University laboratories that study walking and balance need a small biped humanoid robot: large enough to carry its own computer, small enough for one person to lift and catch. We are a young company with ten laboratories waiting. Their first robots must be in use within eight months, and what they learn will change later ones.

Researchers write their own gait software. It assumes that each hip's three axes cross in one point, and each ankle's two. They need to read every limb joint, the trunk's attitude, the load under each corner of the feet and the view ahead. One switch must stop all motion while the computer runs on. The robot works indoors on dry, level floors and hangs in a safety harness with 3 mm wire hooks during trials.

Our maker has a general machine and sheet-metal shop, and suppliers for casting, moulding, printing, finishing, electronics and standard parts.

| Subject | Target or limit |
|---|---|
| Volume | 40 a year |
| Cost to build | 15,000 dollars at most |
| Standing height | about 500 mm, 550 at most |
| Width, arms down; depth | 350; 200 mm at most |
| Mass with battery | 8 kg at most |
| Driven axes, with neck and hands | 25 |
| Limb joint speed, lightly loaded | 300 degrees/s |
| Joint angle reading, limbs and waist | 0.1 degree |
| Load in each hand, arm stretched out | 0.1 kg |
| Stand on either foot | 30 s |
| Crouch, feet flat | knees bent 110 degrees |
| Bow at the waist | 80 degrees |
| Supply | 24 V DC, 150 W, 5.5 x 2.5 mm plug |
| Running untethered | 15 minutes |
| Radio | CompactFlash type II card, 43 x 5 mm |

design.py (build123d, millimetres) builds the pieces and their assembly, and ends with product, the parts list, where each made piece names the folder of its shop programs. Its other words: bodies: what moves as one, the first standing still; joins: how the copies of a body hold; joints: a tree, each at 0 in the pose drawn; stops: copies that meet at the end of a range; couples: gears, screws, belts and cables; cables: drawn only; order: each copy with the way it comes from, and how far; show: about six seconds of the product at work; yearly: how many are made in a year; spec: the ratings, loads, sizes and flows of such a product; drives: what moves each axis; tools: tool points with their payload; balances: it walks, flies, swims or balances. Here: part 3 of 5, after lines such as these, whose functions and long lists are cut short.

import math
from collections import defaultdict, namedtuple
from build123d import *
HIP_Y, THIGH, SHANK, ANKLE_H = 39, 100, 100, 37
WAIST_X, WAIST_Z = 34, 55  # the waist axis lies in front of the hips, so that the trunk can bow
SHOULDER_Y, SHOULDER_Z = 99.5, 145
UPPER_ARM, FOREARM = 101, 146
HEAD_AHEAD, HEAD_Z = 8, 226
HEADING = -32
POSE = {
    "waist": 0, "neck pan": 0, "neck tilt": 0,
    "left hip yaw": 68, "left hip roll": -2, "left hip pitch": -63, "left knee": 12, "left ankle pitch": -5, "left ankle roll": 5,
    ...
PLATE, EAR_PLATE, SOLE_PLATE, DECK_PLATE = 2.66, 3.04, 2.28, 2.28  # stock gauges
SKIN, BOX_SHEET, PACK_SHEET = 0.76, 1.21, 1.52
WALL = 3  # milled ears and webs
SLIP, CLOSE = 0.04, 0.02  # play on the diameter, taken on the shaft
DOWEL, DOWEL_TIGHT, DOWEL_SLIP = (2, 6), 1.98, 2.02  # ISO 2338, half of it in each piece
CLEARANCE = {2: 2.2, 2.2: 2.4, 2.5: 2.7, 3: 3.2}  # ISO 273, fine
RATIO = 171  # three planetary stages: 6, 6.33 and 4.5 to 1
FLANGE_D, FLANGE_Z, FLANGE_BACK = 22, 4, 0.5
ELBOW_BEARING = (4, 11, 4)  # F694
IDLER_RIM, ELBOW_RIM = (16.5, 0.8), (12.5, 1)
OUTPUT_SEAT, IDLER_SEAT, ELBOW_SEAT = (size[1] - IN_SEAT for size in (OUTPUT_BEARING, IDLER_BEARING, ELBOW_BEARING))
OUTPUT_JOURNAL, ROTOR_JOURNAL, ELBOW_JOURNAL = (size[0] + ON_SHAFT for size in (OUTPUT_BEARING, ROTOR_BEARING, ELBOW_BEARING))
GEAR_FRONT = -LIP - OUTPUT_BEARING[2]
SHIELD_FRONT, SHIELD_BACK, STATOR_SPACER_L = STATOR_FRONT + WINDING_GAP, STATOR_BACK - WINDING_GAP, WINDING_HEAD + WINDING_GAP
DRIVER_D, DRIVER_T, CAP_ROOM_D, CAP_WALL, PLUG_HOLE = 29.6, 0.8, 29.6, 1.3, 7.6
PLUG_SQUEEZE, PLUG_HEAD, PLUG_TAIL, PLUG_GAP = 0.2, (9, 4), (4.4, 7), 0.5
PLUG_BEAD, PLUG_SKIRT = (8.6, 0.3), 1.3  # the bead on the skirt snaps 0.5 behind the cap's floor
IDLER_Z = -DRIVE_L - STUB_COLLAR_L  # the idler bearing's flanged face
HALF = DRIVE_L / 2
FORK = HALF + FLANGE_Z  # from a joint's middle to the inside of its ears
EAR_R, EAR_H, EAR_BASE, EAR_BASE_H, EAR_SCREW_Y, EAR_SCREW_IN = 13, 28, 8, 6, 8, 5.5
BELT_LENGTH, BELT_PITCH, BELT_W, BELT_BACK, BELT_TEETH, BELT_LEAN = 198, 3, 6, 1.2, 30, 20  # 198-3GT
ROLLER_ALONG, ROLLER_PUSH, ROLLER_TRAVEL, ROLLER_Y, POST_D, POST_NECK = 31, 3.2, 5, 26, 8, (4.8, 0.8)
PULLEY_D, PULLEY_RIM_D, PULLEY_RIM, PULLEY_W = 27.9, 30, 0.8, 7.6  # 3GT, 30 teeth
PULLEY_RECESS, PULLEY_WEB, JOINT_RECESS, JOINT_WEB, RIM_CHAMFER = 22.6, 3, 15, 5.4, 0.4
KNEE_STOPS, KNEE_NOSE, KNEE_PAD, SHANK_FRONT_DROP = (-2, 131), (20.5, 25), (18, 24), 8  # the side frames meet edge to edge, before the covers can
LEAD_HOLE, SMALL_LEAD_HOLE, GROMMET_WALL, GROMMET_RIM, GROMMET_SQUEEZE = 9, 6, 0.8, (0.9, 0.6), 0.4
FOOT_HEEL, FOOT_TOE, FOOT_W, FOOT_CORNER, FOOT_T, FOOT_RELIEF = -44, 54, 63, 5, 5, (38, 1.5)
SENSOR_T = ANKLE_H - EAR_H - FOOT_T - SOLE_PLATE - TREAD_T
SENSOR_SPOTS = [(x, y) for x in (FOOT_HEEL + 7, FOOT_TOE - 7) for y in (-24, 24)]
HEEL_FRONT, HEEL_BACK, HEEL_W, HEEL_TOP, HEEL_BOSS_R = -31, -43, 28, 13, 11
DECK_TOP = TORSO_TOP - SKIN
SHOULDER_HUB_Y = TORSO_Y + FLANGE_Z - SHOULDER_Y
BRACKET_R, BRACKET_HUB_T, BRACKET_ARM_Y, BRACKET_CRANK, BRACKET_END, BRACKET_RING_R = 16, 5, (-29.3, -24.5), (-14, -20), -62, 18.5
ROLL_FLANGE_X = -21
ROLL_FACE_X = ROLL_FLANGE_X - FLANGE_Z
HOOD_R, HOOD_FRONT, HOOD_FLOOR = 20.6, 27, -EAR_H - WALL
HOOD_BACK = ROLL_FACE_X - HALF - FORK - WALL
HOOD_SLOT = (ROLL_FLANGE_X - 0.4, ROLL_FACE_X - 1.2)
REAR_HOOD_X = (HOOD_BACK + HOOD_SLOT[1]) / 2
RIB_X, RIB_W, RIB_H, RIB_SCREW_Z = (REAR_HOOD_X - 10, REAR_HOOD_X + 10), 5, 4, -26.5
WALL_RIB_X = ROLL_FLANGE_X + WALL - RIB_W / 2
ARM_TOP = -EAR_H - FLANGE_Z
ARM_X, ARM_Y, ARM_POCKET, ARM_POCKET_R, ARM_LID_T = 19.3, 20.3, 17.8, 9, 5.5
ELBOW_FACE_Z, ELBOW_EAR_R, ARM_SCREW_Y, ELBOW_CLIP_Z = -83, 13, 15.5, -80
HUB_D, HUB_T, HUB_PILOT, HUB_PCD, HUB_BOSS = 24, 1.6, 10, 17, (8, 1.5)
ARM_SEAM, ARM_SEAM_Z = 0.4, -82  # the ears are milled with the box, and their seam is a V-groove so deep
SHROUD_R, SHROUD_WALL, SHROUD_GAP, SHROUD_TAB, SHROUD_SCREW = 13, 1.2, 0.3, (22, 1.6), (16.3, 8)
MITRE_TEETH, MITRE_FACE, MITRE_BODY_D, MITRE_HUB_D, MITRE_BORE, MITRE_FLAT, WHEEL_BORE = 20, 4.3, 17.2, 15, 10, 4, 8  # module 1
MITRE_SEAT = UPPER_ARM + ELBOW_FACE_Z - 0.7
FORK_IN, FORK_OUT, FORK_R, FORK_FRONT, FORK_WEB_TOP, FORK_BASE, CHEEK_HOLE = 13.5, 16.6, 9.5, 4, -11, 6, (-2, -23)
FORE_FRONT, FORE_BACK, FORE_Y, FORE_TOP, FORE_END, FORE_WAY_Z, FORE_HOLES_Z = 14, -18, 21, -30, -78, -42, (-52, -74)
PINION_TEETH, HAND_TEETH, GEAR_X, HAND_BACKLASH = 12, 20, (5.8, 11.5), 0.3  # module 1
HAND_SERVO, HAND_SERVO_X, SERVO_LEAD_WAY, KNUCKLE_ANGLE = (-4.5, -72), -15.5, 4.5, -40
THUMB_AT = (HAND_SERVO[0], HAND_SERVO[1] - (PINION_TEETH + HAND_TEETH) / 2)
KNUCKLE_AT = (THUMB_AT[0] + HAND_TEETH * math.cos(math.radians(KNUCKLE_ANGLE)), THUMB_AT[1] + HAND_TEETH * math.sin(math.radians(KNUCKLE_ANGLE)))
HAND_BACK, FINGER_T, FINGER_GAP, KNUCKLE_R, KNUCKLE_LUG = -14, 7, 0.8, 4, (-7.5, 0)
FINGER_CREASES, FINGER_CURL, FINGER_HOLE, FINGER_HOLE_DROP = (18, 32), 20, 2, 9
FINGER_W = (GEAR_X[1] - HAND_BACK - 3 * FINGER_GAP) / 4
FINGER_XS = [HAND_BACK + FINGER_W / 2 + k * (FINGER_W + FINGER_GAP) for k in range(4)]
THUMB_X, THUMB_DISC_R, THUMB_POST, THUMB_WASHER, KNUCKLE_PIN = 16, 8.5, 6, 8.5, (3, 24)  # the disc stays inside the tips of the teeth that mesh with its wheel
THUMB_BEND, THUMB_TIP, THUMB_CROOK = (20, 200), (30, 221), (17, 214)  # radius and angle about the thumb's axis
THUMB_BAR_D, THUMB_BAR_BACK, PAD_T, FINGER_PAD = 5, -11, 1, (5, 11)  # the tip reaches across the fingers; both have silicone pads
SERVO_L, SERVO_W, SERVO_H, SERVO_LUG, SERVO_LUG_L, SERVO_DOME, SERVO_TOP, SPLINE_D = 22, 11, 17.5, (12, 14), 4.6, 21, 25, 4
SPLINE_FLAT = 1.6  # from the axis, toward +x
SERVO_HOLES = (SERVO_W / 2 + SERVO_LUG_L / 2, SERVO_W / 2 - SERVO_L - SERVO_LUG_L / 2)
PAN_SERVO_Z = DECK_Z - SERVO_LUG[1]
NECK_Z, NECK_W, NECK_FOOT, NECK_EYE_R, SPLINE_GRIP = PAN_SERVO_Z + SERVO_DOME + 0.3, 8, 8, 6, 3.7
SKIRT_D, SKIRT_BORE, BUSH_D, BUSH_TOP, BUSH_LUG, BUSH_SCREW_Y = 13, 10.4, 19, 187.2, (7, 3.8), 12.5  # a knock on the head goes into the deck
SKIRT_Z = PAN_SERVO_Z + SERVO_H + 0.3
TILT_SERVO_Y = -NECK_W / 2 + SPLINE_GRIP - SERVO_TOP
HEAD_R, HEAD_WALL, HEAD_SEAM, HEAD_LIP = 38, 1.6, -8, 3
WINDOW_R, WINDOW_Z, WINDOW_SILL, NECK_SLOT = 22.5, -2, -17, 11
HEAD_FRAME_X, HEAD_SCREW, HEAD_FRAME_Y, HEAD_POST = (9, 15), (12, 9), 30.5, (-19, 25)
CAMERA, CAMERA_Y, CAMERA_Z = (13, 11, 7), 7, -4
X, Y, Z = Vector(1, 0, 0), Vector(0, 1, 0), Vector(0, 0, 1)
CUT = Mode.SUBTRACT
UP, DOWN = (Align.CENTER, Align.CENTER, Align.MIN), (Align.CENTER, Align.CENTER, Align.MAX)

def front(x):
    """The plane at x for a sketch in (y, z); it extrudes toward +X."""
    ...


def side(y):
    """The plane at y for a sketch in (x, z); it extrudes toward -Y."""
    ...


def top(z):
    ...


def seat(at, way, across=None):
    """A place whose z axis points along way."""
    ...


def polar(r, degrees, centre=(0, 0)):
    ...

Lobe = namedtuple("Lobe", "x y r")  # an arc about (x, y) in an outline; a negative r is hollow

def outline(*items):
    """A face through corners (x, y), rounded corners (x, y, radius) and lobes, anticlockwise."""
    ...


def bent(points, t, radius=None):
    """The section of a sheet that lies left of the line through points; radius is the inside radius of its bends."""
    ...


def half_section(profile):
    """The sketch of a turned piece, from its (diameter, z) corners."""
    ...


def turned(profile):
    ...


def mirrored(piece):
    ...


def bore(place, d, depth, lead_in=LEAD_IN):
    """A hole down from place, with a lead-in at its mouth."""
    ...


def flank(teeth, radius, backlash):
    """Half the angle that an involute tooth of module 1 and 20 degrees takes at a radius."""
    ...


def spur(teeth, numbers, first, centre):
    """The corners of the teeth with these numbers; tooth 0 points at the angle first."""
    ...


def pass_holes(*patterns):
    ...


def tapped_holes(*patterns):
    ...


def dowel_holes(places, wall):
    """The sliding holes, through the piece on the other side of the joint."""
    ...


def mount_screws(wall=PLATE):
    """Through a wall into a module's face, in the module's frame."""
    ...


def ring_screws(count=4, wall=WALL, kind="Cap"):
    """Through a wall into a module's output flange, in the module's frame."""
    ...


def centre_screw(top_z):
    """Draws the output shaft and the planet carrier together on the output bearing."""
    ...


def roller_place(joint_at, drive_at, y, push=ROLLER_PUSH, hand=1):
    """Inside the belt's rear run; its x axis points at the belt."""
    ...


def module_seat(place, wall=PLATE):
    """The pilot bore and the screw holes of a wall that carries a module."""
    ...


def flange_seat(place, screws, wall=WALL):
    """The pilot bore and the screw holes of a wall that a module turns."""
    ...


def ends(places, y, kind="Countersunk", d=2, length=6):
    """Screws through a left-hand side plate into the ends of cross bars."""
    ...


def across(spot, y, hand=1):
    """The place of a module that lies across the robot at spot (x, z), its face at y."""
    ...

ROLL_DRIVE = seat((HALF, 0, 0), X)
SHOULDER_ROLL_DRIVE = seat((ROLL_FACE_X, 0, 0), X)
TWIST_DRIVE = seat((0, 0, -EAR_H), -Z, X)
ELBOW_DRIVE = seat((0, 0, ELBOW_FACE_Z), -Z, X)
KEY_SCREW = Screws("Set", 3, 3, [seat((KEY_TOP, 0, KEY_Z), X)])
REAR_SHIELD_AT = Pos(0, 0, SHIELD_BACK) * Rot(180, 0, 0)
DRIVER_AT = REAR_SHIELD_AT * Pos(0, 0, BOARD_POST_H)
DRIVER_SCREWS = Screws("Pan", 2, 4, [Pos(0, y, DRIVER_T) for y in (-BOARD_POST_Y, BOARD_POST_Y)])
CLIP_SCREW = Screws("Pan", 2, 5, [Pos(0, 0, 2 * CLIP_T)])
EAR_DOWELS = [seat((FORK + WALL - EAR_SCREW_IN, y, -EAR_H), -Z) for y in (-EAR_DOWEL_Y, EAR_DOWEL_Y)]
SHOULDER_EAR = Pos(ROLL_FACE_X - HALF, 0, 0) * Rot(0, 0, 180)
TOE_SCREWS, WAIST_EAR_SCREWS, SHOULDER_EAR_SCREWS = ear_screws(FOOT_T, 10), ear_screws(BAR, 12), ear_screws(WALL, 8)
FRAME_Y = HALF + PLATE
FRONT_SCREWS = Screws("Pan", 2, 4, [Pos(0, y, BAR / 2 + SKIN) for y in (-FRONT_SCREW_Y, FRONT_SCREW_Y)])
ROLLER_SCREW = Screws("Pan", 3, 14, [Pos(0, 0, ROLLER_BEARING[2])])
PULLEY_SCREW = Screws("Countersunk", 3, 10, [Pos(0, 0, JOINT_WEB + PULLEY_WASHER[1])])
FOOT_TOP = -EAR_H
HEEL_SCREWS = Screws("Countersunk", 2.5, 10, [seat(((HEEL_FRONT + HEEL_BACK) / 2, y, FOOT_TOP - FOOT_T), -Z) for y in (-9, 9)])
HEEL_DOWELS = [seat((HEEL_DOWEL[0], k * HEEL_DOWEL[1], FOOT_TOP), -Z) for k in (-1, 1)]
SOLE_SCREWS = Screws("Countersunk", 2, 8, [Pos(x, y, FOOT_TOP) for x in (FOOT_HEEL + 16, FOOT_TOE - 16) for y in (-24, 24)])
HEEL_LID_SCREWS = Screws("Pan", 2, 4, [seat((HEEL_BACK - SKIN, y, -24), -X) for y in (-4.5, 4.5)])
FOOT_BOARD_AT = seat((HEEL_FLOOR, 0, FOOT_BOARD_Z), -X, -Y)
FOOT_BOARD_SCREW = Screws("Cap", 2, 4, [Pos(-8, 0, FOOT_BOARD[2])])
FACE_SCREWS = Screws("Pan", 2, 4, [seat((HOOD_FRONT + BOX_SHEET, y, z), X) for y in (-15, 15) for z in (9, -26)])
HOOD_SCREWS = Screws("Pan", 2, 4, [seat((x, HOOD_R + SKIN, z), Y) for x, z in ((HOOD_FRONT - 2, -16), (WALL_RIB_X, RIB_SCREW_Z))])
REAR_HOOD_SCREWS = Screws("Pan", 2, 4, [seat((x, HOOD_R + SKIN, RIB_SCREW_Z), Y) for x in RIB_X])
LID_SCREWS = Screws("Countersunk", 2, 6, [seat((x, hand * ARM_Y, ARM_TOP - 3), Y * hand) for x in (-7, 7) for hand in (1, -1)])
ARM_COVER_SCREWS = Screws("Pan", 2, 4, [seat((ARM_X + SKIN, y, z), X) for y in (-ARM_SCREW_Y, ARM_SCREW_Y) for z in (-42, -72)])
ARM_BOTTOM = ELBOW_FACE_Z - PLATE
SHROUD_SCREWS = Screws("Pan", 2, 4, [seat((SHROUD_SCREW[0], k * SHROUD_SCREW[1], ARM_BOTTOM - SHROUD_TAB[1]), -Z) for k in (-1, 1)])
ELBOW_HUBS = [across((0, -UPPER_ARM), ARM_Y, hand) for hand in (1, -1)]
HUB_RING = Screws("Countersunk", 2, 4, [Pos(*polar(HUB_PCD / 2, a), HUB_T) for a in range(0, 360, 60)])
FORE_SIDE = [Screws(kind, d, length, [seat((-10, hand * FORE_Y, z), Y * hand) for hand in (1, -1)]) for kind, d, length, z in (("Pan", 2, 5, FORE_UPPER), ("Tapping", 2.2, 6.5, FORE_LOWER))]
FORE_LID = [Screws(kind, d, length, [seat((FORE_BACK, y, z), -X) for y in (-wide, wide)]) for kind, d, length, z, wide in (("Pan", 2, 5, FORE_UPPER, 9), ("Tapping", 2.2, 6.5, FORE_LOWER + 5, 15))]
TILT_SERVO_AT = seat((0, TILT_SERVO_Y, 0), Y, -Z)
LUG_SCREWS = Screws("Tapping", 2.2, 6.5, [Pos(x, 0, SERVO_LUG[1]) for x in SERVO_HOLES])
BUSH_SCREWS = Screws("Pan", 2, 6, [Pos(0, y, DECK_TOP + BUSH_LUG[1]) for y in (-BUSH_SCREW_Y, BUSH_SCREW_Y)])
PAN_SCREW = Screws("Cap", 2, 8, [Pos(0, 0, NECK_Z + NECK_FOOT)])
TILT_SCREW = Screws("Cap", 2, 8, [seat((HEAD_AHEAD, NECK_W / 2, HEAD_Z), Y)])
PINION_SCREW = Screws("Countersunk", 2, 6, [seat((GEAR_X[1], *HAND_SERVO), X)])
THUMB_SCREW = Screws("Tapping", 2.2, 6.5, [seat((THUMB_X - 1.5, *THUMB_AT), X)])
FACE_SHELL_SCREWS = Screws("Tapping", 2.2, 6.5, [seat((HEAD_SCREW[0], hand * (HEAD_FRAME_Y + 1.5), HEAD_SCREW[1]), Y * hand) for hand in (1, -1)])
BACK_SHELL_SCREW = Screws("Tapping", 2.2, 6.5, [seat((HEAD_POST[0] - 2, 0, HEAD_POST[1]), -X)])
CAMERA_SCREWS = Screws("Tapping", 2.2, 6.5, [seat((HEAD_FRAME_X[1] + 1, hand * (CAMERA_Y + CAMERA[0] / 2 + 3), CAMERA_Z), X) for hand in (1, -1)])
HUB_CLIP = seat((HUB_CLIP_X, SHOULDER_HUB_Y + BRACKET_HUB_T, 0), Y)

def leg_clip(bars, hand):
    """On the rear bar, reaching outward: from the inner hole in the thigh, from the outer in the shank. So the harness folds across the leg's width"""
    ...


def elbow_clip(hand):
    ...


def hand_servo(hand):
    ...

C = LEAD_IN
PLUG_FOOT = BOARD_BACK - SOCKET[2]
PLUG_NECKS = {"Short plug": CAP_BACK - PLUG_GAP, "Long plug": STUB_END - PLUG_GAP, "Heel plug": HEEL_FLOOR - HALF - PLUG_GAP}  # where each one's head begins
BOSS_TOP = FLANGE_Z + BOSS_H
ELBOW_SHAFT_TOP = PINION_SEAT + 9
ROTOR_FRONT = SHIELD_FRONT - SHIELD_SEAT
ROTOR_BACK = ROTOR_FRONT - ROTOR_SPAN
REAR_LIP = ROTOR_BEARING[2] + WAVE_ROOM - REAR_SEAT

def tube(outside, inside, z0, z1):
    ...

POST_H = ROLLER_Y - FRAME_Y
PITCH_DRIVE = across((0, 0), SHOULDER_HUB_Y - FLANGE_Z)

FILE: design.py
def make_shoulder_bracket():
    """From the pitch flange back to the roll module; turned over for the right arm."""
    hub, (inner, outer) = SHOULDER_HUB_Y + BRACKET_HUB_T, BRACKET_ARM_Y
    with BuildPart() as bracket:
        with BuildSketch(top(-BRACKET_R)):
            add(outline(
                (BRACKET_R, SHOULDER_HUB_Y), (BRACKET_R, hub), (BRACKET_CRANK[0], hub), (BRACKET_CRANK[0], outer), (BRACKET_END, outer), (BRACKET_END, inner),
                (BRACKET_CRANK[1], inner), (BRACKET_CRANK[1], SHOULDER_HUB_Y),
            ))
        extrude(amount=2 * BRACKET_R)
        with BuildSketch(side(outer)):
            add(outline(Lobe(0, 0, BRACKET_R), (BRACKET_END, BRACKET_R, 4), (BRACKET_END, -BRACKET_R, 4)))
            with Locations((-46, 0)):
                RectangleRounded(20, 14, 3.5, mode=CUT)
        extrude(amount=outer - SHOULDER_HUB_Y, mode=Mode.INTERSECT)
        with BuildSketch(front(ROLL_FACE_X)):
            add(outline((outer, BRACKET_R), (outer, -BRACKET_R), Lobe(0, 0, BRACKET_RING_R)))
        extrude(amount=PLATE)
        module_seat(SHOULDER_ROLL_DRIVE)
        flange_seat(PITCH_DRIVE, ring_screws(4, BRACKET_HUB_T), BRACKET_HUB_T)
        tapped_holes(CLIP_SCREW._replace(length=8).at(HUB_CLIP))
    return bracket.part


def hood_outline(r):
    return outline((-r, HOOD_FLOOR), (r, HOOD_FLOOR), Lobe(0, 0, r))


ARM_WAY = (REAR_HOOD_X, 0)


def make_shoulder_frame():
    """Stands the twist module between two arched walls; the rear one is turned by the roll module."""
    with BuildPart() as frame:
        with Locations(((HOOD_FRONT + HOOD_BACK) / 2, 0, HOOD_FLOOR)):
            Box(HOOD_FRONT - HOOD_BACK, 2 * HOOD_R, WALL, align=UP)
        with BuildSketch(front(HOOD_FRONT - 4)):
            add(hood_outline(HOOD_R))
            with Locations((0, -3)):
                RectangleRounded(23, 32, 6.5, mode=CUT)
        extrude(amount=4)
        with BuildSketch(front(ROLL_FLANGE_X)):
            add(hood_outline(EAR_R))
        extrude(amount=WALL)
        with Locations(*[(x, 0, -EAR_H) for x in (*RIB_X, WALL_RIB_X)]):
            Box(RIB_W, 2 * HOOD_R, RIB_H, align=UP)
        module_seat(TWIST_DRIVE, WALL)
        flange_seat(SHOULDER_ROLL_DRIVE, ring_screws(kind="Countersunk"))
        bore(Pos(*ARM_WAY, -EAR_H), LEAD_HOLE, WALL, 0)
        pass_holes(SHOULDER_EAR_SCREWS.at(SHOULDER_EAR))
        dowel_holes([SHOULDER_EAR * place for place in EAR_DOWELS], WALL)
        tapped_holes(FACE_SCREWS, *(screws.handed(hand) for screws in (HOOD_SCREWS, REAR_HOOD_SCREWS) for hand in (1, -1)))
    return frame.part


def make_shoulder_face():
    with BuildPart() as face:
        with BuildSketch(front(HOOD_FRONT)):
            add(hood_outline(HOOD_R + SKIN))
        extrude(amount=BOX_SHEET)
        pass_holes(FACE_SCREWS)
    return face.part


REAR_HOOD_ARC, HOOD_TAB_ARC = 125, 26  # how far round from the outer side they reach


def hood(back, face, open_to, arc, screws):
    """An arch of sheet, cut away on the inner side as far forward as open_to, where the bracket swings."""
    with BuildPart() as sheet:
        with BuildSketch(front(back)):
            add(hood_outline(HOOD_R + SKIN))
            add(hood_outline(HOOD_R), mode=CUT)
        extrude(amount=face - back)
        with BuildSketch(front(back)):
            Polygon((0, 0), polar(60, arc), (-60, 60), (-60, -60), (0, -60), align=None)
        extrude(amount=open_to - back, mode=CUT)
        pass_holes(screws)
    return sheet.part


# The shoulder's hood is rolled in two lengths, with a seam at the bracket's slot
def make_left_shoulder_hood():
    return hood(HOOD_SLOT[1] + 0.1, HOOD_FRONT, HOOD_SLOT[0], HOOD_TAB_ARC, HOOD_SCREWS)


def make_rear_hood():
    """Turned end for end on the right arm."""
    return hood(HOOD_BACK, HOOD_SLOT[1], HOOD_SLOT[1], REAR_HOOD_ARC, REAR_HOOD_SCREWS)


def make_right_shoulder_hood():
    return mirrored(make_left_shoulder_hood())


def make_arm_lid():
    with BuildPart() as lid:
        with BuildSketch(top(ARM_TOP)):
            RectangleRounded(2 * ARM_POCKET - 0.1, 2 * ARM_POCKET - 0.1, ARM_POCKET_R)
        extrude(amount=-ARM_LID_T)
        bore(seat((0, 0, ARM_TOP - ARM_LID_T), -Z), 23.5, ARM_LID_T - WALL, 0)
        flange_seat(TWIST_DRIVE, ring_screws())
        tapped_holes(LID_SCREWS)
    return lid.part


ARM_PORT_Z = -41.5


def make_upper_arm():
    """A box round the elbow module, with the elbow's two ears."""
    with BuildPart() as arm:
        with BuildSketch(top(ARM_TOP)):
            RectangleRounded(2 * ARM_X, 2 * ARM_Y, 1)
        extrude(amount=-UPPER_ARM)
        with BuildSketch(side(ARM_Y)):
            add(outline((ARM_X, ARM_TOP), (-ARM_X, ARM_TOP), (-ARM_X, ARM_BOTTOM), Lobe(0, -UPPER_ARM, ELBOW_EAR_R), (ARM_X, ARM_BOTTOM)))
        extrude(amount=2 * ARM_Y, mode=Mode.INTERSECT)
        with Locations((0, 0, ARM_BOTTOM)):
            Box(2 * ARM_X, 2 * ARM_POCKET, UPPER_ARM, align=DOWN, mode=CUT)
        with BuildSketch(top(ARM_TOP)):
            RectangleRounded(2 * ARM_POCKET, 2 * ARM_POCKET, ARM_POCKET_R)
        extrude(amount=ELBOW_FACE_Z - ARM_TOP, mode=CUT)
        module_seat(ELBOW_DRIVE)
        for hub in ELBOW_HUBS:
            bore(hub, HUB_PILOT, ARM_Y - ARM_POCKET)
            tapped_holes(HUB_RING.at(hub))
        for hand in (1, -1):
            bore(across((0, ARM_PORT_Z), ARM_Y, hand), SMALL_LEAD_HOLE, 3, 0)
        with BuildSketch(front(0)):
            with Locations((-ARM_Y, ARM_SEAM_Z), (ARM_Y, ARM_SEAM_Z)):
                RegularPolygon(ARM_SEAM, 4)
        extrude(amount=ARM_X, both=True, mode=CUT)
        pass_holes(LID_SCREWS)
        tapped_holes(SHROUD_SCREWS, ARM_COVER_SCREWS._replace(length=8), CLIP_SCREW._replace(length=8).at(elbow_clip(1), elbow_clip(-1)))
    return arm.part


def make_arm_cover():
    """Notched on its inner edge; turned over for the right arm."""
    wide, high, low = ARM_Y - 1, ARM_TOP - 0.5, ELBOW_FACE_Z + 3
    with BuildPart() as cover:
        with BuildSketch(front(ARM_X)):
            add(outline((-wide, low, 1), (wide, low, 1), (wide, high, 1), (-wide, high, 1), (-wide, -47, 1), (-10, -47, 2), (-10, -67, 2), (-wide, -67, 1)))
        extrude(amount=SKIN)
        pass_holes(ARM_COVER_SCREWS)
    return cover.part


HUB_SHOULDER, HUB_TIP = FORK_OUT + ELBOW_RIM[1] - ARM_Y, FORK_OUT + ELBOW_RIM[1] - ELBOW_BEARING[2] - ARM_Y

HUB_PROFILE = [
    (0, HUB_T + HUB_BOSS[1]), (HUB_BOSS[0] - 2 * C, HUB_T + HUB_BOSS[1]), (HUB_BOSS[0], HUB_T + HUB_BOSS[1] - C), (HUB_BOSS[0], HUB_T),
    (HUB_D - 2 * C, HUB_T), (HUB_D, HUB_T - C), (HUB_D, 0), (HUB_PILOT - SLIP, 0), (HUB_PILOT - SLIP, ARM_POCKET - ARM_Y + 0.2), (5.9, ARM_POCKET - ARM_Y + 0.2), (5.9, HUB_SHOULDER),
    (ELBOW_JOURNAL, HUB_SHOULDER), (ELBOW_JOURNAL, HUB_TIP + C), (ELBOW_JOURNAL - 2 * C, HUB_TIP), (0, HUB_TIP),
]


def make_elbow_hub():
    with BuildPart() as hub:
        revolve(half_section(HUB_PROFILE), Axis.Z)
        pass_holes(HUB_RING)
    return hub.part


def mitre_gear(back, first):
    """Straight bevel teeth; the cone's apex is the origin, and a gap points at the angle first."""
    r, k = MITRE_TEETH / 2, math.sqrt(0.5)
    small, virtual = 1 - MITRE_FACE * k / r, MITRE_TEETH / k
    on_back_cone = lambda h: (2 * (r + h * k), r - h * k)
    toe = lambda h: tuple(v * small for v in on_back_cone(h))
    gap = []
    for hand, heights in ((-1, (-1.25, -0.5, 0, 0.5, 1.3)), (1, (1.3, 0.5, 0, -0.5, -1.25))):
        for h in heights:
            angle = hand * (math.pi / virtual - flank(virtual, virtual / 2 + h, 0.2))
            rise = (virtual / 2 + h) * math.cos(angle) - virtual / 2
            gap.append(Vector(r + rise * k, (virtual / 2 + h) * math.sin(angle), r - rise * k))
    tool = Solid.make_loft([Wire.make_polygon([p * f for p in gap]) for f in (0.6, 1.1)], ruled=True)
    with BuildPart() as gear:
        revolve(half_section([(0, toe(-1.5)[1]), toe(-1.5), toe(1), on_back_cone(1), (MITRE_BODY_D, 2 * r - MITRE_BODY_D / 2), (MITRE_BODY_D, FORK_IN), (MITRE_HUB_D - SLIP, FORK_IN), (MITRE_HUB_D - SLIP, back), (0, back)]), Axis.Z)
        with PolarLocations(0, MITRE_TEETH, first):
            add(tool, mode=CUT)
    return gear.part


def make_mitre_pinion():
    blank = mitre_gear(MITRE_SEAT, 0)
    with BuildPart() as gear:
        add(blank)
        with BuildSketch():
            Circle(MITRE_BORE / 2)
            with Locations((0, -MITRE_FLAT - 1)):
                Rectangle(MITRE_BORE, 2, mode=CUT)
        extrude(amount=MITRE_SEAT, mode=CUT)
    return gear.part


WHEEL_FLAT = MITRE_HUB_D / 2 - 1


def make_mitre_wheel():
    blank = mitre_gear(FORK_OUT, 180 / MITRE_TEETH)
    with BuildPart() as gear:
        add(blank)
        Cylinder(WHEEL_BORE / 2, FORK_OUT, align=UP, mode=CUT)
        bore(Pos(0, 0, FORK_OUT), ELBOW_SEAT, ELBOW_BEARING[2] - ELBOW_RIM[1] + 0.4, 0)
        with Locations((WHEEL_FLAT - CLOSE + 1, 0, FORK_IN)):
            Box(2, MITRE_HUB_D, FORK_OUT, align=UP, mode=CUT)
    return gear.part


def make_elbow_shroud():
    """Closes round the mitre gears between the fork's cheeks, and holds their grease; the wheel's body passes through its side."""
    wide = FORK_IN - SHROUD_GAP
    with BuildPart() as shroud:
        for inset, mode in ((0, Mode.ADD), (SHROUD_WALL, CUT)):
            r = SHROUD_R - inset
            with BuildSketch(side(wide - inset)):
                add(outline((r, ARM_BOTTOM), (-r, ARM_BOTTOM), Lobe(0, -UPPER_ARM, r)))
            extrude(amount=2 * (wide - inset), mode=mode)
        with BuildSketch(top(ARM_BOTTOM)):
            add(outline((SHROUD_R, -SHROUD_TAB[0] / 2), (ARM_X, -SHROUD_TAB[0] / 2, 3), (ARM_X, SHROUD_TAB[0] / 2, 3), (SHROUD_R, SHROUD_TAB[0] / 2)))
        extrude(amount=-SHROUD_TAB[1])
        bore(across((0, -UPPER_ARM), wide), MITRE_BODY_D + 2 * SHROUD_GAP, SHROUD_WALL, 0)
        pass_holes(SHROUD_SCREWS)
    return shroud.part


FORE_IN = FORE_Y - BOX_SHEET


def make_elbow_fork():
    back = FORE_BACK + BOX_SHEET
    with BuildPart() as fork:
        with BuildSketch(side(FORK_OUT)):
            add(outline(Lobe(0, 0, FORK_R), (back, -4, 4), (back, FORE_TOP - 1), (FORK_FRONT, FORE_TOP - 1), (FORK_FRONT, -20, 12)))
        extrude(amount=2 * FORK_OUT)
        with BuildSketch(top(FORE_TOP)):
            add(outline((back, -FORE_IN), (FORE_FRONT - 2 * BOX_SHEET, -FORE_IN), (FORE_FRONT - 2 * BOX_SHEET, FORE_IN), (back, FORE_IN)))
        extrude(amount=-FORK_BASE)
        with BuildSketch(front(back + WALL)):
            add(outline((-FORK_IN, FORE_TOP, 5), (FORK_IN, FORE_TOP, 5), (FORK_IN, 2 * FORK_R), (-FORK_IN, 2 * FORK_R)))
        extrude(amount=FORE_FRONT - back, mode=CUT)
        with BuildSketch(front(back)):
            add(outline((-FORK_IN, FORK_WEB_TOP, 5), (FORK_IN, FORK_WEB_TOP, 5), (FORK_IN, 2 * FORK_R), (-FORK_IN, 2 * FORK_R)))
        extrude(amount=WALL, mode=CUT)
        with BuildSketch(side(FORK_OUT)):
            Circle(MITRE_HUB_D / 2)
            with Locations((0, -WHEEL_FLAT - 1)):
                Rectangle(MITRE_HUB_D, 2, mode=CUT)
        extrude(amount=FORK_OUT - FORK_IN, mode=CUT)
        bore(across((0, 0), FORK_OUT, -1), ELBOW_SEAT, FORK_OUT - FORK_IN)
        for hand in (1, -1):
            bore(across(CHEEK_HOLE, FORK_OUT, hand), CLEARANCE[3], FORK_OUT - FORK_IN, 0)
        bore(Pos(-2, 0, FORE_TOP), 12, FORK_BASE, 0)
        tapped_holes(FORE_SIDE[0], FORE_LID[0])
    return fork.part


FORE_BOX = [(FORE_BACK + BOX_SHEET, -FORE_Y), (FORE_FRONT, -FORE_Y), (FORE_FRONT, FORE_Y), (FORE_BACK + BOX_SHEET, FORE_Y)]


def make_forearm_box():
    with BuildPart() as box:
        with BuildSketch(top(FORE_END)):
            add(bent(FORE_BOX, BOX_SHEET))
        extrude(amount=FORE_TOP - FORE_END)
        pass_holes(*FORE_SIDE)
    return box.part


def make_forearm_lid():
    with BuildPart() as lid:
        with BuildSketch(front(FORE_BACK)):
            with Locations((0, (FORE_TOP + FORE_END) / 2)):
                RectangleRounded(2 * FORE_Y, FORE_TOP - FORE_END, 1)
            with Locations((0, FORE_WAY_Z)):
                Circle(SMALL_LEAD_HOLE / 2, mode=CUT)
            with Locations(*[(0, z) for z in FORE_HOLES_Z]):
                Circle(CLEARANCE[2.5] / 2, mode=CUT)
        extrude(amount=BOX_SHEET)
        pass_holes(*FORE_LID)
    return lid.part


def make_left_palm():
    back, lugs, (y, z) = FORE_BACK + BOX_SHEET, HAND_SERVO_X + SERVO_LUG[0], HAND_SERVO
    with BuildPart() as palm:
        with BuildSketch(front(back)):
            with Locations((0, FORE_END + 7)):
                Rectangle(2 * FORE_IN, 14)
            with Locations((y, z + (SERVO_L - SERVO_W) / 2)):
                RectangleRounded(SERVO_W + 5, SERVO_L + 2 * SERVO_LUG_L + 3, 2)
                Rectangle(SERVO_W + 0.5, SERVO_L + 0.3, mode=CUT)
        extrude(amount=lugs - back)
        with Locations((back, y, z + SERVO_L - SERVO_W / 2)):
            Box(2 * SERVO_LEAD_WAY, SERVO_LEAD_WAY, 2 * SERVO_LUG_L + 4, mode=CUT)
        with BuildSketch(front(HAND_BACK)):
            add(outline(
                (KNUCKLE_AT[0] + KNUCKLE_R + 1, FORE_END + 6), (y + SERVO_W / 2 + 2, FORE_END + 6), (y + SERVO_W / 2 + 2, THUMB_AT[1] + 5.5, 1), Lobe(*THUMB_AT, 5.5),
                (KNUCKLE_AT[0] - KNUCKLE_R, KNUCKLE_AT[1] + KNUCKLE_R + 1, 1), (KNUCKLE_AT[0] + KNUCKLE_R, KNUCKLE_AT[1] + KNUCKLE_R + 1, 1),
            ))
        extrude(amount=GEAR_X[0] - 0.3 - HAND_BACK)
        with BuildSketch(front(KNUCKLE_LUG[0])):
            add(outline((KNUCKLE_AT[0] + KNUCKLE_R, KNUCKLE_AT[1] + 7), (KNUCKLE_AT[0] - KNUCKLE_R, KNUCKLE_AT[1] + 7), Lobe(*KNUCKLE_AT, KNUCKLE_R)))
            with Locations(KNUCKLE_AT):
                Circle((KNUCKLE_PIN[0] + 0.1) / 2, mode=CUT)  # for an ISO 2338 pin, bonded
        extrude(amount=KNUCKLE_LUG[1] - KNUCKLE_LUG[0])
        with BuildSketch(front(GEAR_X[0] - 0.3)):
            with Locations(THUMB_AT):
                Circle(THUMB_POST / 2)
        extrude(amount=THUMB_SCREW.seats[0].position.X - GEAR_X[0])
        tapped_holes(FORE_SIDE[1], FORE_LID[1], LUG_SCREWS.at(hand_servo(1)), THUMB_SCREW)
    return palm.part


def make_left_fingers():
    """Four fingers on one knuckle, with the toothed sector that the thumb's wheel turns."""
    y, z = KNUCKLE_AT
    inner, outer = ([(y + k * FINGER_T / 2, z - drop) for drop in FINGER_CREASES] for k in (-1, 1))
    tip = polar((FOREARM + inner[1][1] - 2) / math.cos(math.radians(FINGER_CURL)), 270 - FINGER_CURL, inner[1])
    with BuildPart() as fingers:
        with BuildSketch(front(HAND_BACK)):
            add(outline(Lobe(y, z, KNUCKLE_R), *inner, (*tip, 2), (*polar(FINGER_T - 1, -FINGER_CURL, tip), 2.5), (*outer[1], 12), (*outer[0], 20)))
            with Locations(*[(u - 0.3, v) for u, v in inner]):
                Circle(1.2, mode=CUT)
        extrude(amount=GEAR_X[1] - HAND_BACK)
        with BuildSketch(front(GEAR_X[0])):
            Polygon(KNUCKLE_AT, *spur(HAND_TEETH, range(-3, 4), 180 + KNUCKLE_ANGLE, KNUCKLE_AT), align=None)
        extrude(amount=GEAR_X[1] - GEAR_X[0])
        with Locations(*[(x + (FINGER_W + FINGER_GAP) / 2, y, z - 12) for x in FINGER_XS[:3]]):
            Box(FINGER_GAP, 4 * FINGER_T, FOREARM, align=DOWN, mode=CUT)
        for x in FINGER_XS:
            bore(seat((x, y + KNUCKLE_R, z - FINGER_HOLE_DROP), Y), FINGER_HOLE, 2 * KNUCKLE_R, 0)
        with Locations((sum(KNUCKLE_LUG) / 2, y, z - KNUCKLE_R - 1.5)):
            Box(KNUCKLE_LUG[1] - KNUCKLE_LUG[0] + 0.6, 2 * FINGER_T, 3 * KNUCKLE_R, align=UP, mode=CUT)
        bore(seat((GEAR_X[1], y, z), X), KNUCKLE_PIN[0] + 0.3, GEAR_X[1] - HAND_BACK, 0)
    return fingers.part


THUMB_TOOTH = KNUCKLE_ANGLE + 180 / HAND_TEETH


def make_left_thumb():
    """A hooked thumb on the wheel that the servo's pinion turns; its tip reaches across the fingers and closes on their pads."""
    bend, tip, crook = (polar(*place, THUMB_AT) for place in (THUMB_BEND, THUMB_TIP, THUMB_CROOK))
    with BuildPart() as thumb:
        with BuildSketch(front(GEAR_X[0])):
            Polygon(*spur(HAND_TEETH, range(HAND_TEETH), THUMB_TOOTH, THUMB_AT), align=None)
        extrude(amount=GEAR_X[1] - GEAR_X[0])
        with BuildSketch(front(GEAR_X[1])):
            with Locations(THUMB_AT):
                Circle(7)
        extrude(amount=0.4)
        with BuildSketch(front(GEAR_X[1] + 0.4)):
            add(outline(Lobe(*THUMB_AT, THUMB_DISC_R), Lobe(*bend, 4), Lobe(*tip, THUMB_BAR_D / 2 + PAD_T), (*crook, 5)))
        extrude(amount=THUMB_X - GEAR_X[1] - 0.4)
        with BuildSketch(front(THUMB_BAR_BACK)):
            with Locations(tip):
                Circle(THUMB_BAR_D / 2)
        extrude(amount=THUMB_X - THUMB_BAR_BACK)
        fillet(thumb.faces().sort_by(Axis.X)[0].edges(), 1)
        bore(seat((THUMB_X, *THUMB_AT), X), THUMB_POST + 0.3, THUMB_X - GEAR_X[0], 0)
        bore(seat((THUMB_X, *THUMB_AT), X), THUMB_WASHER + 0.6, 2.1, 0)
    return thumb.part


def make_thumb_pad():
    """A length of tube, stretched over the thumb's tip."""
    return tube(THUMB_BAR_D + 2 * PAD_T, THUMB_BAR_D - 0.2, THUMB_BAR_BACK + 1, GEAR_X[1])


def make_finger_pad():
    with BuildPart() as pad:
        Box(*FINGER_PAD, PAD_T, align=UP)
    return pad.part


def make_thumb_washer():
    return tube(THUMB_WASHER, CLEARANCE[2.2], 0, 0.3)


def make_right_palm():
    return mirrored(make_left_palm())


def make_right_fingers():
    return mirrored(make_left_fingers())


def make_right_thumb():
    return mirrored(make_left_thumb())


def spline_section(play=0):
    """A servo's output shaft with its flat."""
    with BuildSketch() as section:
        Circle((SPLINE_D - play) / 2)
        with Locations((SPLINE_FLAT - play / 2 + 1, 0)):
            Rectangle(2, SPLINE_D, mode=CUT)
    return section.sketch


def make_hand_pinion():
    """z = 0 is its face toward the servo."""
    with BuildPart() as pinion:
        with BuildSketch():
            Polygon(*spur(PINION_TEETH, range(PINION_TEETH), 0, (0, 0)), align=None)
        extrude(amount=GEAR_X[1] - GEAR_X[0])
        pass_holes(PINION_SCREW._replace(seats=[Pos(0, 0, GEAR_X[1] - GEAR_X[0])]))
        extrude(spline_section(), amount=HAND_SERVO_X + SERVO_TOP - GEAR_X[0], mode=CUT)
    return pinion.part


def make_knuckle_pin():
    d, length = KNUCKLE_PIN
    return turned([(0, 0), (d - 2 * C, 0), (d, C), (d, length - C), (d - 2 * C, length), (0, length)])


# ================================================================ servos, neck and head
def make_servo_case():
    """Its output stands on the z axis, and its length runs toward -x."""
    middle = (SERVO_W - SERVO_L) / 2
    with BuildPart() as case:
        with Locations((middle, 0, 0)):
            Box(SERVO_L, SERVO_W, SERVO_H, align=UP)
        with Locations((middle, 0, SERVO_LUG[0])):
            Box(SERVO_L + 2 * SERVO_LUG_L, SERVO_W, SERVO_LUG[1] - SERVO_LUG[0], align=UP)
        Cylinder(SERVO_W / 2 - 0.5, SERVO_DOME, align=UP)
        bore(Pos(0, 0, SERVO_DOME), SPLINE_D + 0.1, 6, 0)
        with Locations(*[(x, 0, SERVO_LUG[0]) for x in SERVO_HOLES]):
            Cylinder(CLEARANCE[2.2] / 2, SERVO_LUG[1] - SERVO_LUG[0], align=UP, mode=CUT)
    return case.part


def make_servo_output():
    with BuildPart() as shaft:
        extrude(top(SERVO_TOP) * spline_section(2 * SLIP), amount=SERVO_DOME - 5.9 - SERVO_TOP)
        bore(Pos(0, 0, SERVO_TOP), 2, 5, 0)
    return shaft.part


def make_neck():
    """The origin lies on the pan axis."""
    post, foot = (HEAD_AHEAD - NECK_W / 2, HEAD_AHEAD + NECK_W / 2), BUSH_TOP + 0.3
    with BuildPart() as neck:
        with BuildSketch(side(NECK_W / 2)):
            add(outline((-SKIRT_D / 2, foot), (post[1], foot, 3), (post[1], HEAD_Z), (post[0] + 1, HEAD_Z), (post[0] + 1, NECK_Z + NECK_FOOT, 2.6), (-SKIRT_D / 2, NECK_Z + NECK_FOOT, 1)))
            with Locations((HEAD_AHEAD, HEAD_Z)):
                Circle(NECK_EYE_R - 1)
        extrude(amount=NECK_W)
        with Locations((0, 0, SKIRT_Z)):
            Cylinder((SKIRT_D - 2 * SLIP) / 2, foot - SKIRT_Z, align=UP)
            Cylinder(SKIRT_BORE / 2, NECK_Z - SKIRT_Z, align=UP, mode=CUT)
        for servo in (Pos(0, 0, PAN_SERVO_Z), Pos(HEAD_AHEAD, 0, HEAD_Z) * TILT_SERVO_AT):
            extrude(servo * Pos(0, 0, SERVO_TOP) * spline_section(), amount=-SPLINE_GRIP, mode=CUT)
        pass_holes(PAN_SCREW, TILT_SCREW)
    return neck.part


def make_neck_bush():
    """Bridges the pan servo and steadies the neck's skirt; it is centred on the skirt before its screws are tightened."""
    with BuildPart() as bush:
        with BuildSketch(top(DECK_TOP)):
            add(outline(Lobe(0, -BUSH_SCREW_Y, BUSH_LUG[0] / 2), Lobe(0, 0, BUSH_D / 2), Lobe(0, BUSH_SCREW_Y, BUSH_LUG[0] / 2), Lobe(0, 0, BUSH_D / 2)))
        extrude(amount=BUSH_LUG[1])
        with Locations((0, 0, DECK_TOP)):
            Cylinder(BUSH_D / 2, BUSH_TOP - DECK_TOP, align=UP)
            Box(BUSH_D, SKIRT_D + 0.4, SKIRT_Z - DECK_TOP, align=UP, mode=CUT)
        bore(Pos(0, 0, BUSH_TOP), SKIRT_D, BUSH_TOP - DECK_TOP)
        pass_holes(BUSH_SCREWS)
    return bush.part


def make_head_frame():
    """Carries the tilt servo, the cameras and both shells; the origin is the head's centre."""
    (back, face), lugs = HEAD_FRAME_X, TILT_SERVO_Y + SERVO_LUG[0]
    with BuildPart() as frame:
        with BuildSketch(front(back)):
            add(outline((-23, -19, 4), (23, -19, 4), (HEAD_FRAME_Y, 0, 4), (HEAD_FRAME_Y, 12, 1), (11, 28.5, 5), (-11, 28.5, 5), (-HEAD_FRAME_Y, 12, 1), (-HEAD_FRAME_Y, 0, 4)))
            with Locations((0, -19)):
                Rectangle(NECK_SLOT, 14, mode=CUT)
        extrude(amount=face - back)
        with BuildSketch(side(lugs)):
            add(outline((-8, -11, 2), (back, -11), (back, 22.5), (-8, 22.5, 2)))
            with Locations((0, (SERVO_L - SERVO_W) / 2)):
                Rectangle(SERVO_W + 0.5, SERVO_L + 0.3, mode=CUT)
        extrude(amount=6)
        with Locations(seat((back, 0, HEAD_POST[1]), -X)):
            Cylinder(3, back - HEAD_POST[0], align=UP)
        tapped_holes(LUG_SCREWS.at(TILT_SERVO_AT), FACE_SHELL_SCREWS, BACK_SHELL_SCREW, CAMERA_SCREWS)
    return frame.part


def head_ball():
    with BuildPart() as ball:
        Sphere(HEAD_R, rotation=(0, 90, 0))
        Sphere(HEAD_R - HEAD_WALL, rotation=(0, 90, 0), mode=CUT)
    return ball.part


def neck_slot():
    """Lets the head look 60 degrees up and 15 down."""
    with BuildSketch(side(NECK_SLOT / 2)) as slot:
        Polygon((0, 0), polar(70, 180), polar(70, 240), polar(70, 296), align=None)
    return slot.sketch


SEAM_R = math.sqrt((HEAD_R - HEAD_WALL) ** 2 - HEAD_SEAM**2)


def make_face_shell():
    ball = head_ball()
    with BuildPart() as shell:
        add(ball)
        split(bisect_by=front(HEAD_SEAM), keep=Keep.TOP)
        for place in FACE_SHELL_SCREWS.seats:
            with Locations(place * Pos(0, 0, -1.4)):
                Cylinder(3.4, 6, align=UP)
        Sphere(HEAD_R, rotation=(0, 90, 0), mode=Mode.INTERSECT)
        with BuildSketch(front(18)):
            with Locations((0, WINDOW_Z)):
                Circle(WINDOW_R)
            with Locations((0, WINDOW_SILL - WINDOW_R / 2)):
                Rectangle(2 * WINDOW_R, WINDOW_R, mode=CUT)
        extrude(amount=HEAD_R, mode=CUT)
        extrude(neck_slot(), amount=NECK_SLOT, mode=CUT)
        with Locations(*FACE_SHELL_SCREWS.seats):
            Cylinder(2.3, 6, align=UP, mode=CUT)
        pass_holes(FACE_SHELL_SCREWS)
    return shell.part


def make_back_shell():
    ball = head_ball()
    with BuildPart() as shell:
        add(ball)
        split(bisect_by=front(HEAD_SEAM), keep=Keep.BOTTOM)
        with BuildSketch(front(HEAD_SEAM - 2)):
            Circle(SEAM_R + 0.5)
            Circle(SEAM_R - 1.4, mode=CUT)
        extrude(amount=2)
        with BuildSketch(front(HEAD_SEAM)):
            Circle(SEAM_R - 0.2)
            Circle(SEAM_R - 1.4, mode=CUT)
        extrude(amount=HEAD_LIP)
        with Locations(BACK_SHELL_SCREW.seats[0] * Pos(0, 0, -2)):
            Cylinder(3.6, 14, align=UP)
        Sphere(HEAD_R, rotation=(0, 90, 0), mode=Mode.INTERSECT)
        extrude(neck_slot(), amount=NECK_SLOT, mode=CUT)
        with Locations(*BACK_SHELL_SCREW.seats):
            Cylinder(2.3, 14, align=UP, mode=CUT)
        pass_holes(BACK_SHELL_SCREW)
    return shell.part


def make_camera():
    """A board camera with one screw lug, toward +x; it looks along z."""
    with BuildPart() as camera:
        Box(*CAMERA, align=UP)
        with Locations((3, 0, 0)):
            Box(CAMERA[0] + 6, 6, 1, align=UP)
        bore(Pos(CAMERA[0] / 2 + 3, 0, 1), CLEARANCE[2.2], 1, 0)
        Cylinder(3, CAMERA[2] + 1.5, align=UP)
        bore(Pos(0, 0, CAMERA[2] + 1.5), 3, 0.6, 0.5)
    return camera.part


SOCKETS = {"Cap": 0.75, "Countersunk": 0.64, "Set": 0.5}  # across flats, in diameters


def make_screw(kind, d, length):
    head, high = {"Cap": (1.9 * d if d == 2 else 1.8 * d, d), "Countersunk": (2.24 * d, 0), "Pan": (2 * d if d < 3 else 5.6, 0.8 * d), "Tapping": (4.2, 1.8), "Set": (d, 0)}[kind]
    crown = {"Cap": [(head, 0), (head, high - 0.2), (head - 0.4, high)], "Countersunk": [(d, -0.62 * d), (head, 0)], "Set": []}.get(kind, [(head, 0), (head, 0.45 * high), (0.85 * head, 0.8 * high), (0.6 * head, high)])
    neck = [] if kind == "Countersunk" else [(d, 0)]
    with BuildPart() as screw:
        revolve(half_section([(0, -length), (0.76 * d, -length), (d, 0.12 * d - length), *neck, *crown, (0, high)]), Axis.Z)
        with BuildSketch(top(high)):
            if kind in SOCKETS:
                RegularPolygon(SOCKETS[kind] * d / 2, 6, major_radius=False)
            else:
                Rectangle(d, 0.25 * d)
                Rectangle(0.25 * d, d)
        extrude(amount=-0.44 * d, mode=CUT)
    return screw.part


# ================================================================ axes and pose
HANDS = {"left": 1, "right": -1}
HAND_RATIO = PINION_TEETH / HAND_TEETH
# joint: (link above, link below, place in the link above, direction, range from the upright pose)
AXES = {
    "waist": ("pelvis", "torso", (WAIST_X, 0, WAIST_Z), Y, (0, 90)),
    "neck pan": ("torso", "neck", (WAIST_X, 0, 0), Z, (-60, 60)),
    "neck tilt": ("neck", "head", (HEAD_AHEAD, 0, HEAD_Z), -Y, (-15, 60)),
}
for limb, s in HANDS.items():
    for joint, above, below, at, way, span in (
        ("hip yaw", None, "yoke", (0, s * HIP_Y, 0), Z * s, (-31, 91)),
        ("hip roll", "yoke", "hip block", (0, 0, 0), X * s, (-21, 31)),
        ("hip pitch", "hip block", "thigh", (0, 0, 0), Y, (-82, 71)),
        ("knee", "thigh", "shank", (0, 0, -THIGH), Y, KNEE_STOPS),  # the controller keeps a degree off each stop
        ("ankle pitch", "shank", "ankle block", (0, 0, -SHANK), Y, (-61, 61)),
        ("ankle roll", "ankle block", "foot", (0, 0, 0), X * s, (-25, 25)),
        ("shoulder pitch", None, "shoulder", (0, s * SHOULDER_Y, SHOULDER_Z), -Y, (-91, 151)),
        ("shoulder roll", "shoulder", "shoulder housing", (0, 0, 0), X * s, (-1, 96)),
        ("arm twist", "shoulder housing", "upper arm", (0, 0, 0), Z * s, (-91, 91)),
        ("elbow", "upper arm", "forearm", (0, 0, -UPPER_ARM), Y, (-115, 1)),
        ("hand", "forearm", "hand pinion", (0, s * HAND_SERVO[0], HAND_SERVO[1]), -X * s, (-60, 60)),
    ):
        AXES[f"{limb} {joint}"] = (f"{limb} {above}" if above else "pelvis" if joint == "hip yaw" else "torso", f"{limb} {below}", at, way, span)

LINK = {"pelvis": Location()}
for joint, (above, below, at, way, span) in AXES.items():
    LINK[below] = LINK[above] * Pos(at) * Location((0, 0, 0), way, POSE[joint]) * (Pos(-Vector(at)) if below == "torso" else Location())
GROUND = Pos(0, 0, ANKLE_H) * Rot(0, 0, HEADING) * LINK["left foot"].inverse()
LINK = {name: GROUND * place for name, place in LINK.items()}


def spot(place, at=(0, 0, 0)):
    return [round(v, 4) for v in (place * Pos(*at)).position]


def heading(place, way=Z):
    return [round(v, 6) for v in (place * Pos(way)).position - place.position]


PLACES, BODIES = defaultdict(list), defaultdict(list, {"pelvis": []})
JOINTS, COUPLES, DRIVES, JOINS, STOPS, ORDER, SCREWS, CAPS, LEAD_ENDS = [], [], [], [], [], [], {}, {}, {}

for joint, (above, below, at, way, span) in AXES.items():
    JOINTS.append({"name": joint, "type": "hinge", "on": above, "moves": below, "at": spot(LINK[above], at), "axis": heading(LINK[above], way), "range": [v - POSE[joint] for v in span]})


# ================================================================ placing the copies, in the order of assembly
def copy(piece, body, place):
    PLACES[piece].append(place)
    name = f"{piece}-{len(PLACES[piece])}"
    BODIES[body].append(name)
    return name


def put(steps, names, place, way=Z, travel=70):
    steps.append({"put": names, "from": heading(place, way), "travel": travel})


def slide(steps, names, place, *moves):
    """Several straight moves, from the place outward."""
    steps.append({"put": names, "path": [heading(place, move) for move in moves]})


def fit(steps, piece, body, local=Location(), way=Z, travel=70):
    """One copy at local in its link; it comes from way, in its own frame."""
    place = LINK[body] * local
    name = copy(piece, body, place)
    put(steps, [name], place, way, travel)
    return name


def screw(steps, screws, body, local=Location(), frame=None):
    SCREWS[screws.name] = screws
    ways = defaultdict(list)
    for place in screws.at((frame or LINK[body]) * local).seats:
        ways[tuple(round(v, 3) for v in heading(place))].append((copy(screws.name, body, place), place))
    for found in ways.values():
        put(steps, [name for name, place in found], found[0][1], Z, screws.length + 40)


def bring(steps, name, built, place, way=Z, travel=90):
    """Puts in what was built aside."""
    steps.append({"group": name, "steps": built})
    if isinstance(way, list):
        slide(steps, [f"@{name}"], place, *way)
    else:
        put(steps, [f"@{name}"], place, way, travel)


def bearing(steps, kind, place, shaft, housing, way=Z):
    """shaft and housing: (body, copy) that its rings sit on and in."""
    rings = [copy(f"{kind} bearing inner ring", shaft[0], place), copy(f"{kind} bearing outer ring", housing[0], place)]
    put(steps, rings, place, way, 60)
    JOINS.extend([ring, seat_of[1], how] for ring, seat_of, how in zip(rings, (shaft, housing), ("glue" if kind == "Idler" else "press", "press")) if seat_of[1])
    return rings


def dowels(steps, piece, body, places):
    """Pressed into piece."""
    pins = [copy("Dowel", body, LINK[body] * place * Pos(0, 0, -DOWEL[1] / 2)) for place in places]
    put(steps, pins, LINK[body] * places[0], Z, 12)
    JOINS.extend([pin, piece, "press"] for pin in pins)


def clip(steps, body, place):
    fit(steps, "Cable clip", body, place, travel=20)
    screw(steps, CLIP_SCREW, body, place)


def hinge(name, on, place):
    JOINTS.append({"name": name, "type": "hinge", "on": on, "moves": name, "at": spot(place), "axis": heading(place)})


def motor_rotor(rotor, body, place, strong):
    """Built aside: each bearing is pressed on by its inner ring, and the sun gear is bonded last, in the open. Gives the steps, the shaft, the magnet and the sun gear."""
    steps = []
    spindle, magnet = copy("Rotor shaft", rotor, place), copy("Strong rotor" if strong else "Rotor", rotor, place)
    for name in (spindle, magnet):
        put(steps, [name], place)
    for shoulder in (Pos(0, 0, ROTOR_FRONT), Pos(0, 0, ROTOR_BACK) * Rot(180, 0, 0)):
        bearing(steps, "Rotor", place * shoulder, (rotor, spindle), (body, None))
    sun = copy("Sun gear", rotor, place)
    put(steps, [sun], place)
    return steps, spindle, magnet, sun


def module(steps, joint, body, local, output, strong=False, cap="Plain cap", shaft="Output flange", turned_to=None, wall=PLATE, way=-Z, turn=0):
    """Builds a drive module aside and screws it to its wall. output: the body that its flange turns; turn: by quarters, to aim its plug. Gives its cap and its flange."""
    out = turned_to or LINK[body] * local
    local = local * Rot(0, 0, turn)
    place, rotor, built = LINK[body] * local, f"{joint} rotor", []
    hinge(rotor, body, place)
    case = copy("Drive case", body, place)
    put(built, [case], place)
    rings = bearing(built, "Output", place * Pos(0, 0, GEAR_FRONT), (output, None), (body, case), -Z)
    flange = copy(shaft, output, out)
    put(built, [flange], place)
    ring, carrier = copy("Ring gear", body, place), copy("Planet carrier", output, out)
    put(built, [ring, carrier], place, -Z)
    screw(built, KEY_SCREW, body, local)
    screw(built, centre_screw(BOSS_TOP if shaft == "Output flange" else ELBOW_SHAFT_TOP), output, frame=out)
    ahead, behind = local * Pos(0, 0, SHIELD_FRONT), local * REAR_SHIELD_AT
    bonded = [ring, fit(built, "Motor shield", body, ahead, -Z), fit(built, "Stator spacer", body, ahead * Pos(0, 0, -STATOR_SPACER_L), -Z)]
    stator = fit(built, "Strong stator" if strong else "Stator", body, local, -Z)
    bonded += [stator, fit(built, "Stator spacer", body, local * Pos(0, 0, SHIELD_BACK), -Z)]
    aside, spindle, magnet, sun = motor_rotor(rotor, body, place, strong)
    bring(built, rotor, aside, place, -Z, 50)
    fit(built, "Wave washer", body, behind * Pos(0, 0, REAR_LIP) * Rot(180, 0, 0), -Z)
    bonded.append(fit(built, "Rear shield", body, behind))
    encoder, board, socket = copy("Encoder magnet", rotor, place), copy("Driver board", body, place * DRIVER_AT), copy("Module socket", body, place * DRIVER_AT * Pos(0, 0, DRIVER_T))
    for name in (encoder, board, socket):
        put(built, [name], place, -Z)
    screw(built, DRIVER_SCREWS, body, local * DRIVER_AT)
    lid = fit(built, cap, body, local, -Z)
    CAPS[joint] = lid, body, local
    JOINS.extend([[rings[0], flange, "press"], [carrier, flange, "press"], [socket, board, "solder"], [stator, board, "solder"]])
    JOINS.extend([name, case, "glue"] for name in bonded)
    JOINS.extend([name, spindle, "glue"] for name in (sun, magnet, encoder))
    follows = next(j for j in JOINTS if {j["on"], j["moves"]} == {body, output})
    sign = round(Vector(follows["axis"]).dot(Vector(heading(place)))) * (1 if follows["on"] == body else -1)
    COUPLES.append({"follows": rotor, "drive": follows["name"], "ratio": sign * RATIO, "between": [sun, carrier], "unit": True})
    DRIVES.append({"joint": joint, "by": [stator, magnet], "rated": 3 if strong else 1.5, "peak": 4.5 if strong else 3, "speed": 335})
    bring(steps, f"{joint} module", built, place, way, 60)
    screw(steps, mount_screws(wall), body, local)
    return lid, flange


def plug(steps, joint, piece):
    """Snaps in from outside once the joint is closed, and comes out the same way with a firm pull on its head."""
    cap, body, local = CAPS[joint]
    JOINS.append([fit(steps, piece, body, local * Pos(0, 0, PLUG_FOOT) * Rot(180, 0, 0), travel=PLUG_FOOT - PLUG_NECKS[piece] + PLUG_SKIRT + 2), cap, "snap"])
    head = LINK[body] * local * Pos(0, 0, PLUG_NECKS[piece] - PLUG_HEAD[1] / 2)
    LEAD_ENDS[joint] = [(body, head * (Pos(0, 0, -PLUG_HEAD[1] / 2 - reach) if piece == "Heel plug" else Pos(-PLUG_TAIL[1] - reach, 0, 0))) for reach in (0, 1)]


def servo(steps, joint, body, local, output, way=Z, turn=0):
    place = LINK[body] * local
    parts = [copy("Servo case", body, place), copy("Servo output", output, place * Rot(0, 0, turn))]
    put(steps, parts, place, way, 50)
    DRIVES.append({"joint": joint, "by": parts, "rated": 0.15, "peak": 0.3, "speed": 400})


def grommets(steps, plate, body, *places, piece="Plate grommet"):
    JOINS.extend([fit(steps, piece, body, place), plate, "press"] for place in places)


def cross_block(steps, joint, block, forked, s, strong, turn):
    """A block with its roll module. Gives the block and the module's cap."""
    name = fit(steps, "Cross block", block, Rot(90 - 90 * s, 0, 0))
    cap, _ = module(steps, joint, block, ROLL_DRIVE, forked, strong, "Idler cap", turned_to=LINK[forked] * ROLL_DRIVE, turn=turn)
    return name, cap


def idler(drive):
    return drive * Pos(0, 0, IDLER_Z) * Rot(180, 0, 0)


def idler_ear(steps, joint, link, local):
    """Its bearing is pressed in aside; then both slide on the module's stub."""
    (cap, body, drive), built = CAPS[joint], []
    ear = fit(built, "Idler ear", link, local)
    bearing(built, "Idler", LINK[body] * idler(drive), (body, cap), (link, ear), -Z)
    bring(steps, f"{joint} ear", built, LINK[link] * local, X, 70)
    return ear

def pitch_drive(steps, joint, link, drive_at, joint_at, s):
    """The module and the roller of a belt-driven joint, on its outer plate; the roller is pushed out and tightened once the belt is on. Gives the roller."""
    hinge(f"{joint} pulley", link, LINK[link] * across(drive_at, HALF, s))
    module(steps, joint, link, across(drive_at, HALF, s), f"{joint} pulley")
    roller, behind = (roller_place(joint_at, drive_at, y, hand=s) for y in (ROLLER_Y, HALF))
    fit(steps, "Roller post", link, roller * Pos(0, 0, -POST_H))
    idle, built = f"{joint} roller", []
    hinge(idle, link, LINK[link] * roller)
    tensioner = copy("Roller", idle, LINK[link] * roller)
    put(built, [tensioner], LINK[link] * roller)
    bearing(built, "Roller", LINK[link] * roller, (link, None), (idle, tensioner))
    bring(steps, idle, built, LINK[link] * roller, Z, 30)
    screw(steps, ROLLER_SCREW, link, roller)
    fit(steps, "Roller washer", link, behind * Rot(180, 0, 0), travel=12)
    fit(steps, "Roller nut", link, behind * Rot(180, 0, 0) * Pos(0, 0, 0.5), travel=12)
    return tensioner


def belt_drive(steps, joint, link, block, trunnion, tensioner, drive_at, joint_at, s):
    wheel, place = f"{joint} pulley", LINK[link] * across(drive_at, HALF, s)
    small = copy("Drive pulley", wheel, place * Pos(0, 0, FLANGE_Z))
    put(steps, [small], place)
    screw(steps, ring_screws(), wheel, frame=place)
    toward = Vector(drive_at[0] - joint_at[0], 0, drive_at[1] - joint_at[1])
    up = math.copysign(1, -toward.Z)  # lays the roller's run to the rear
    belt = fit(steps, "Belt", link, seat((joint_at[0], s * (FORK + PULLEY_RIM + BELT_W / 2) - up * BELT_W / 2, joint_at[1]), Y * up, toward), Z * up * s)
    hub = across((0, 0), FORK, s)
    big = fit(steps, "Joint pulley", block, hub)
    JOINS.append([big, trunnion, "press"])
    fit(steps, "Pulley washer", block, hub * Pos(0, 0, JOINT_WEB))
    screw(steps, PULLEY_SCREW, block, hub)
    COUPLES.extend({"follows": follower, "drive": joint, "between": [name, big], "belt": belt} for follower, name in ((wheel, small), (f"{joint} roller", tensioner)))


def trunnion_bearing(steps, link, plate, block, name, z, hand):
    return bearing(steps, "Idler", LINK[link] * across((0, z), HALF - IDLER_RIM[1], hand), (block, name), (link, plate), -Z)


def leg_bars(steps, link, part, bars, s):
    """The front sheet is screwed to its two bars aside, and holds them square while their end screws are tightened."""
    built = []
    fit(built, f"{part} front", link)
    put(built, [copy("Leg bar", link, LINK[link] * bar) for bar in bars[:2]], LINK[link], -X)
    screw(built, FRONT_SCREWS.at(*bars[:2]), link)
    bring(steps, f"{link} front", built, LINK[link], Y * -s)
    fit(steps, "Leg bar", link, bars[2], Y * -s)
    screw(steps, ends(bars, FRAME_Y).handed(s), link)
    clip(steps, link, leg_clip(bars, s))


def foot(limb, s):
    body, block, steps = f"{limb} foot", f"{limb} ankle block", []
    name, cap = cross_block(steps, f"{limb} ankle roll", block, body, s, False, -90)
    dowels(steps, fit(steps, "Drive ear", body, way=X), body, EAR_DOWELS)
    screw(steps, ring_screws(8), body, ROLL_DRIVE)
    built = []
    post = fit(built, "Heel post", body)
    bearing(built, "Idler", LINK[block] * idler(ROLL_DRIVE), (block, cap), (body, post), -Z)
    dowels(built, post, body, HEEL_DOWELS)
    bring(steps, f"{limb} heel", built, LINK[body], -X)
    fit(steps, "Foot board", body, FOOT_BOARD_AT)
    screw(steps, FOOT_BOARD_SCREW, body, FOOT_BOARD_AT)
    plug(steps, f"{limb} ankle roll", "Heel plug")
    grommets(steps, fit(steps, "Heel lid", body, way=-X), body, seat((HEEL_BACK - SKIN, 0, 0), -X), piece="Small grommet")
    screw(steps, HEEL_LID_SCREWS, body)
    plate = fit(steps, "Foot plate", body, way=-Z)
    screw(steps, TOE_SCREWS, body)
    screw(steps, HEEL_SCREWS, body)
    sensors = [copy("Force sensor", body, LINK[body] * Pos(x, y, FOOT_TOP - FOOT_T - SENSOR_T)) for x, y in SENSOR_SPOTS]
    put(steps, sensors, LINK[body], -Z)
    sole = fit(steps, "Sole plate", body, way=-Z)
    put(steps, [copy("Sole sleeve", body, LINK[body] * place) for place in SOLE_SCREWS.seats], LINK[body])
    screw(steps, SOLE_SCREWS, body)
    JOINS.extend([[fit(steps, "Tread", body, way=-Z), sole, "glue"], *([sensor, plate, "glue"] for sensor in sensors)])
    return steps, name
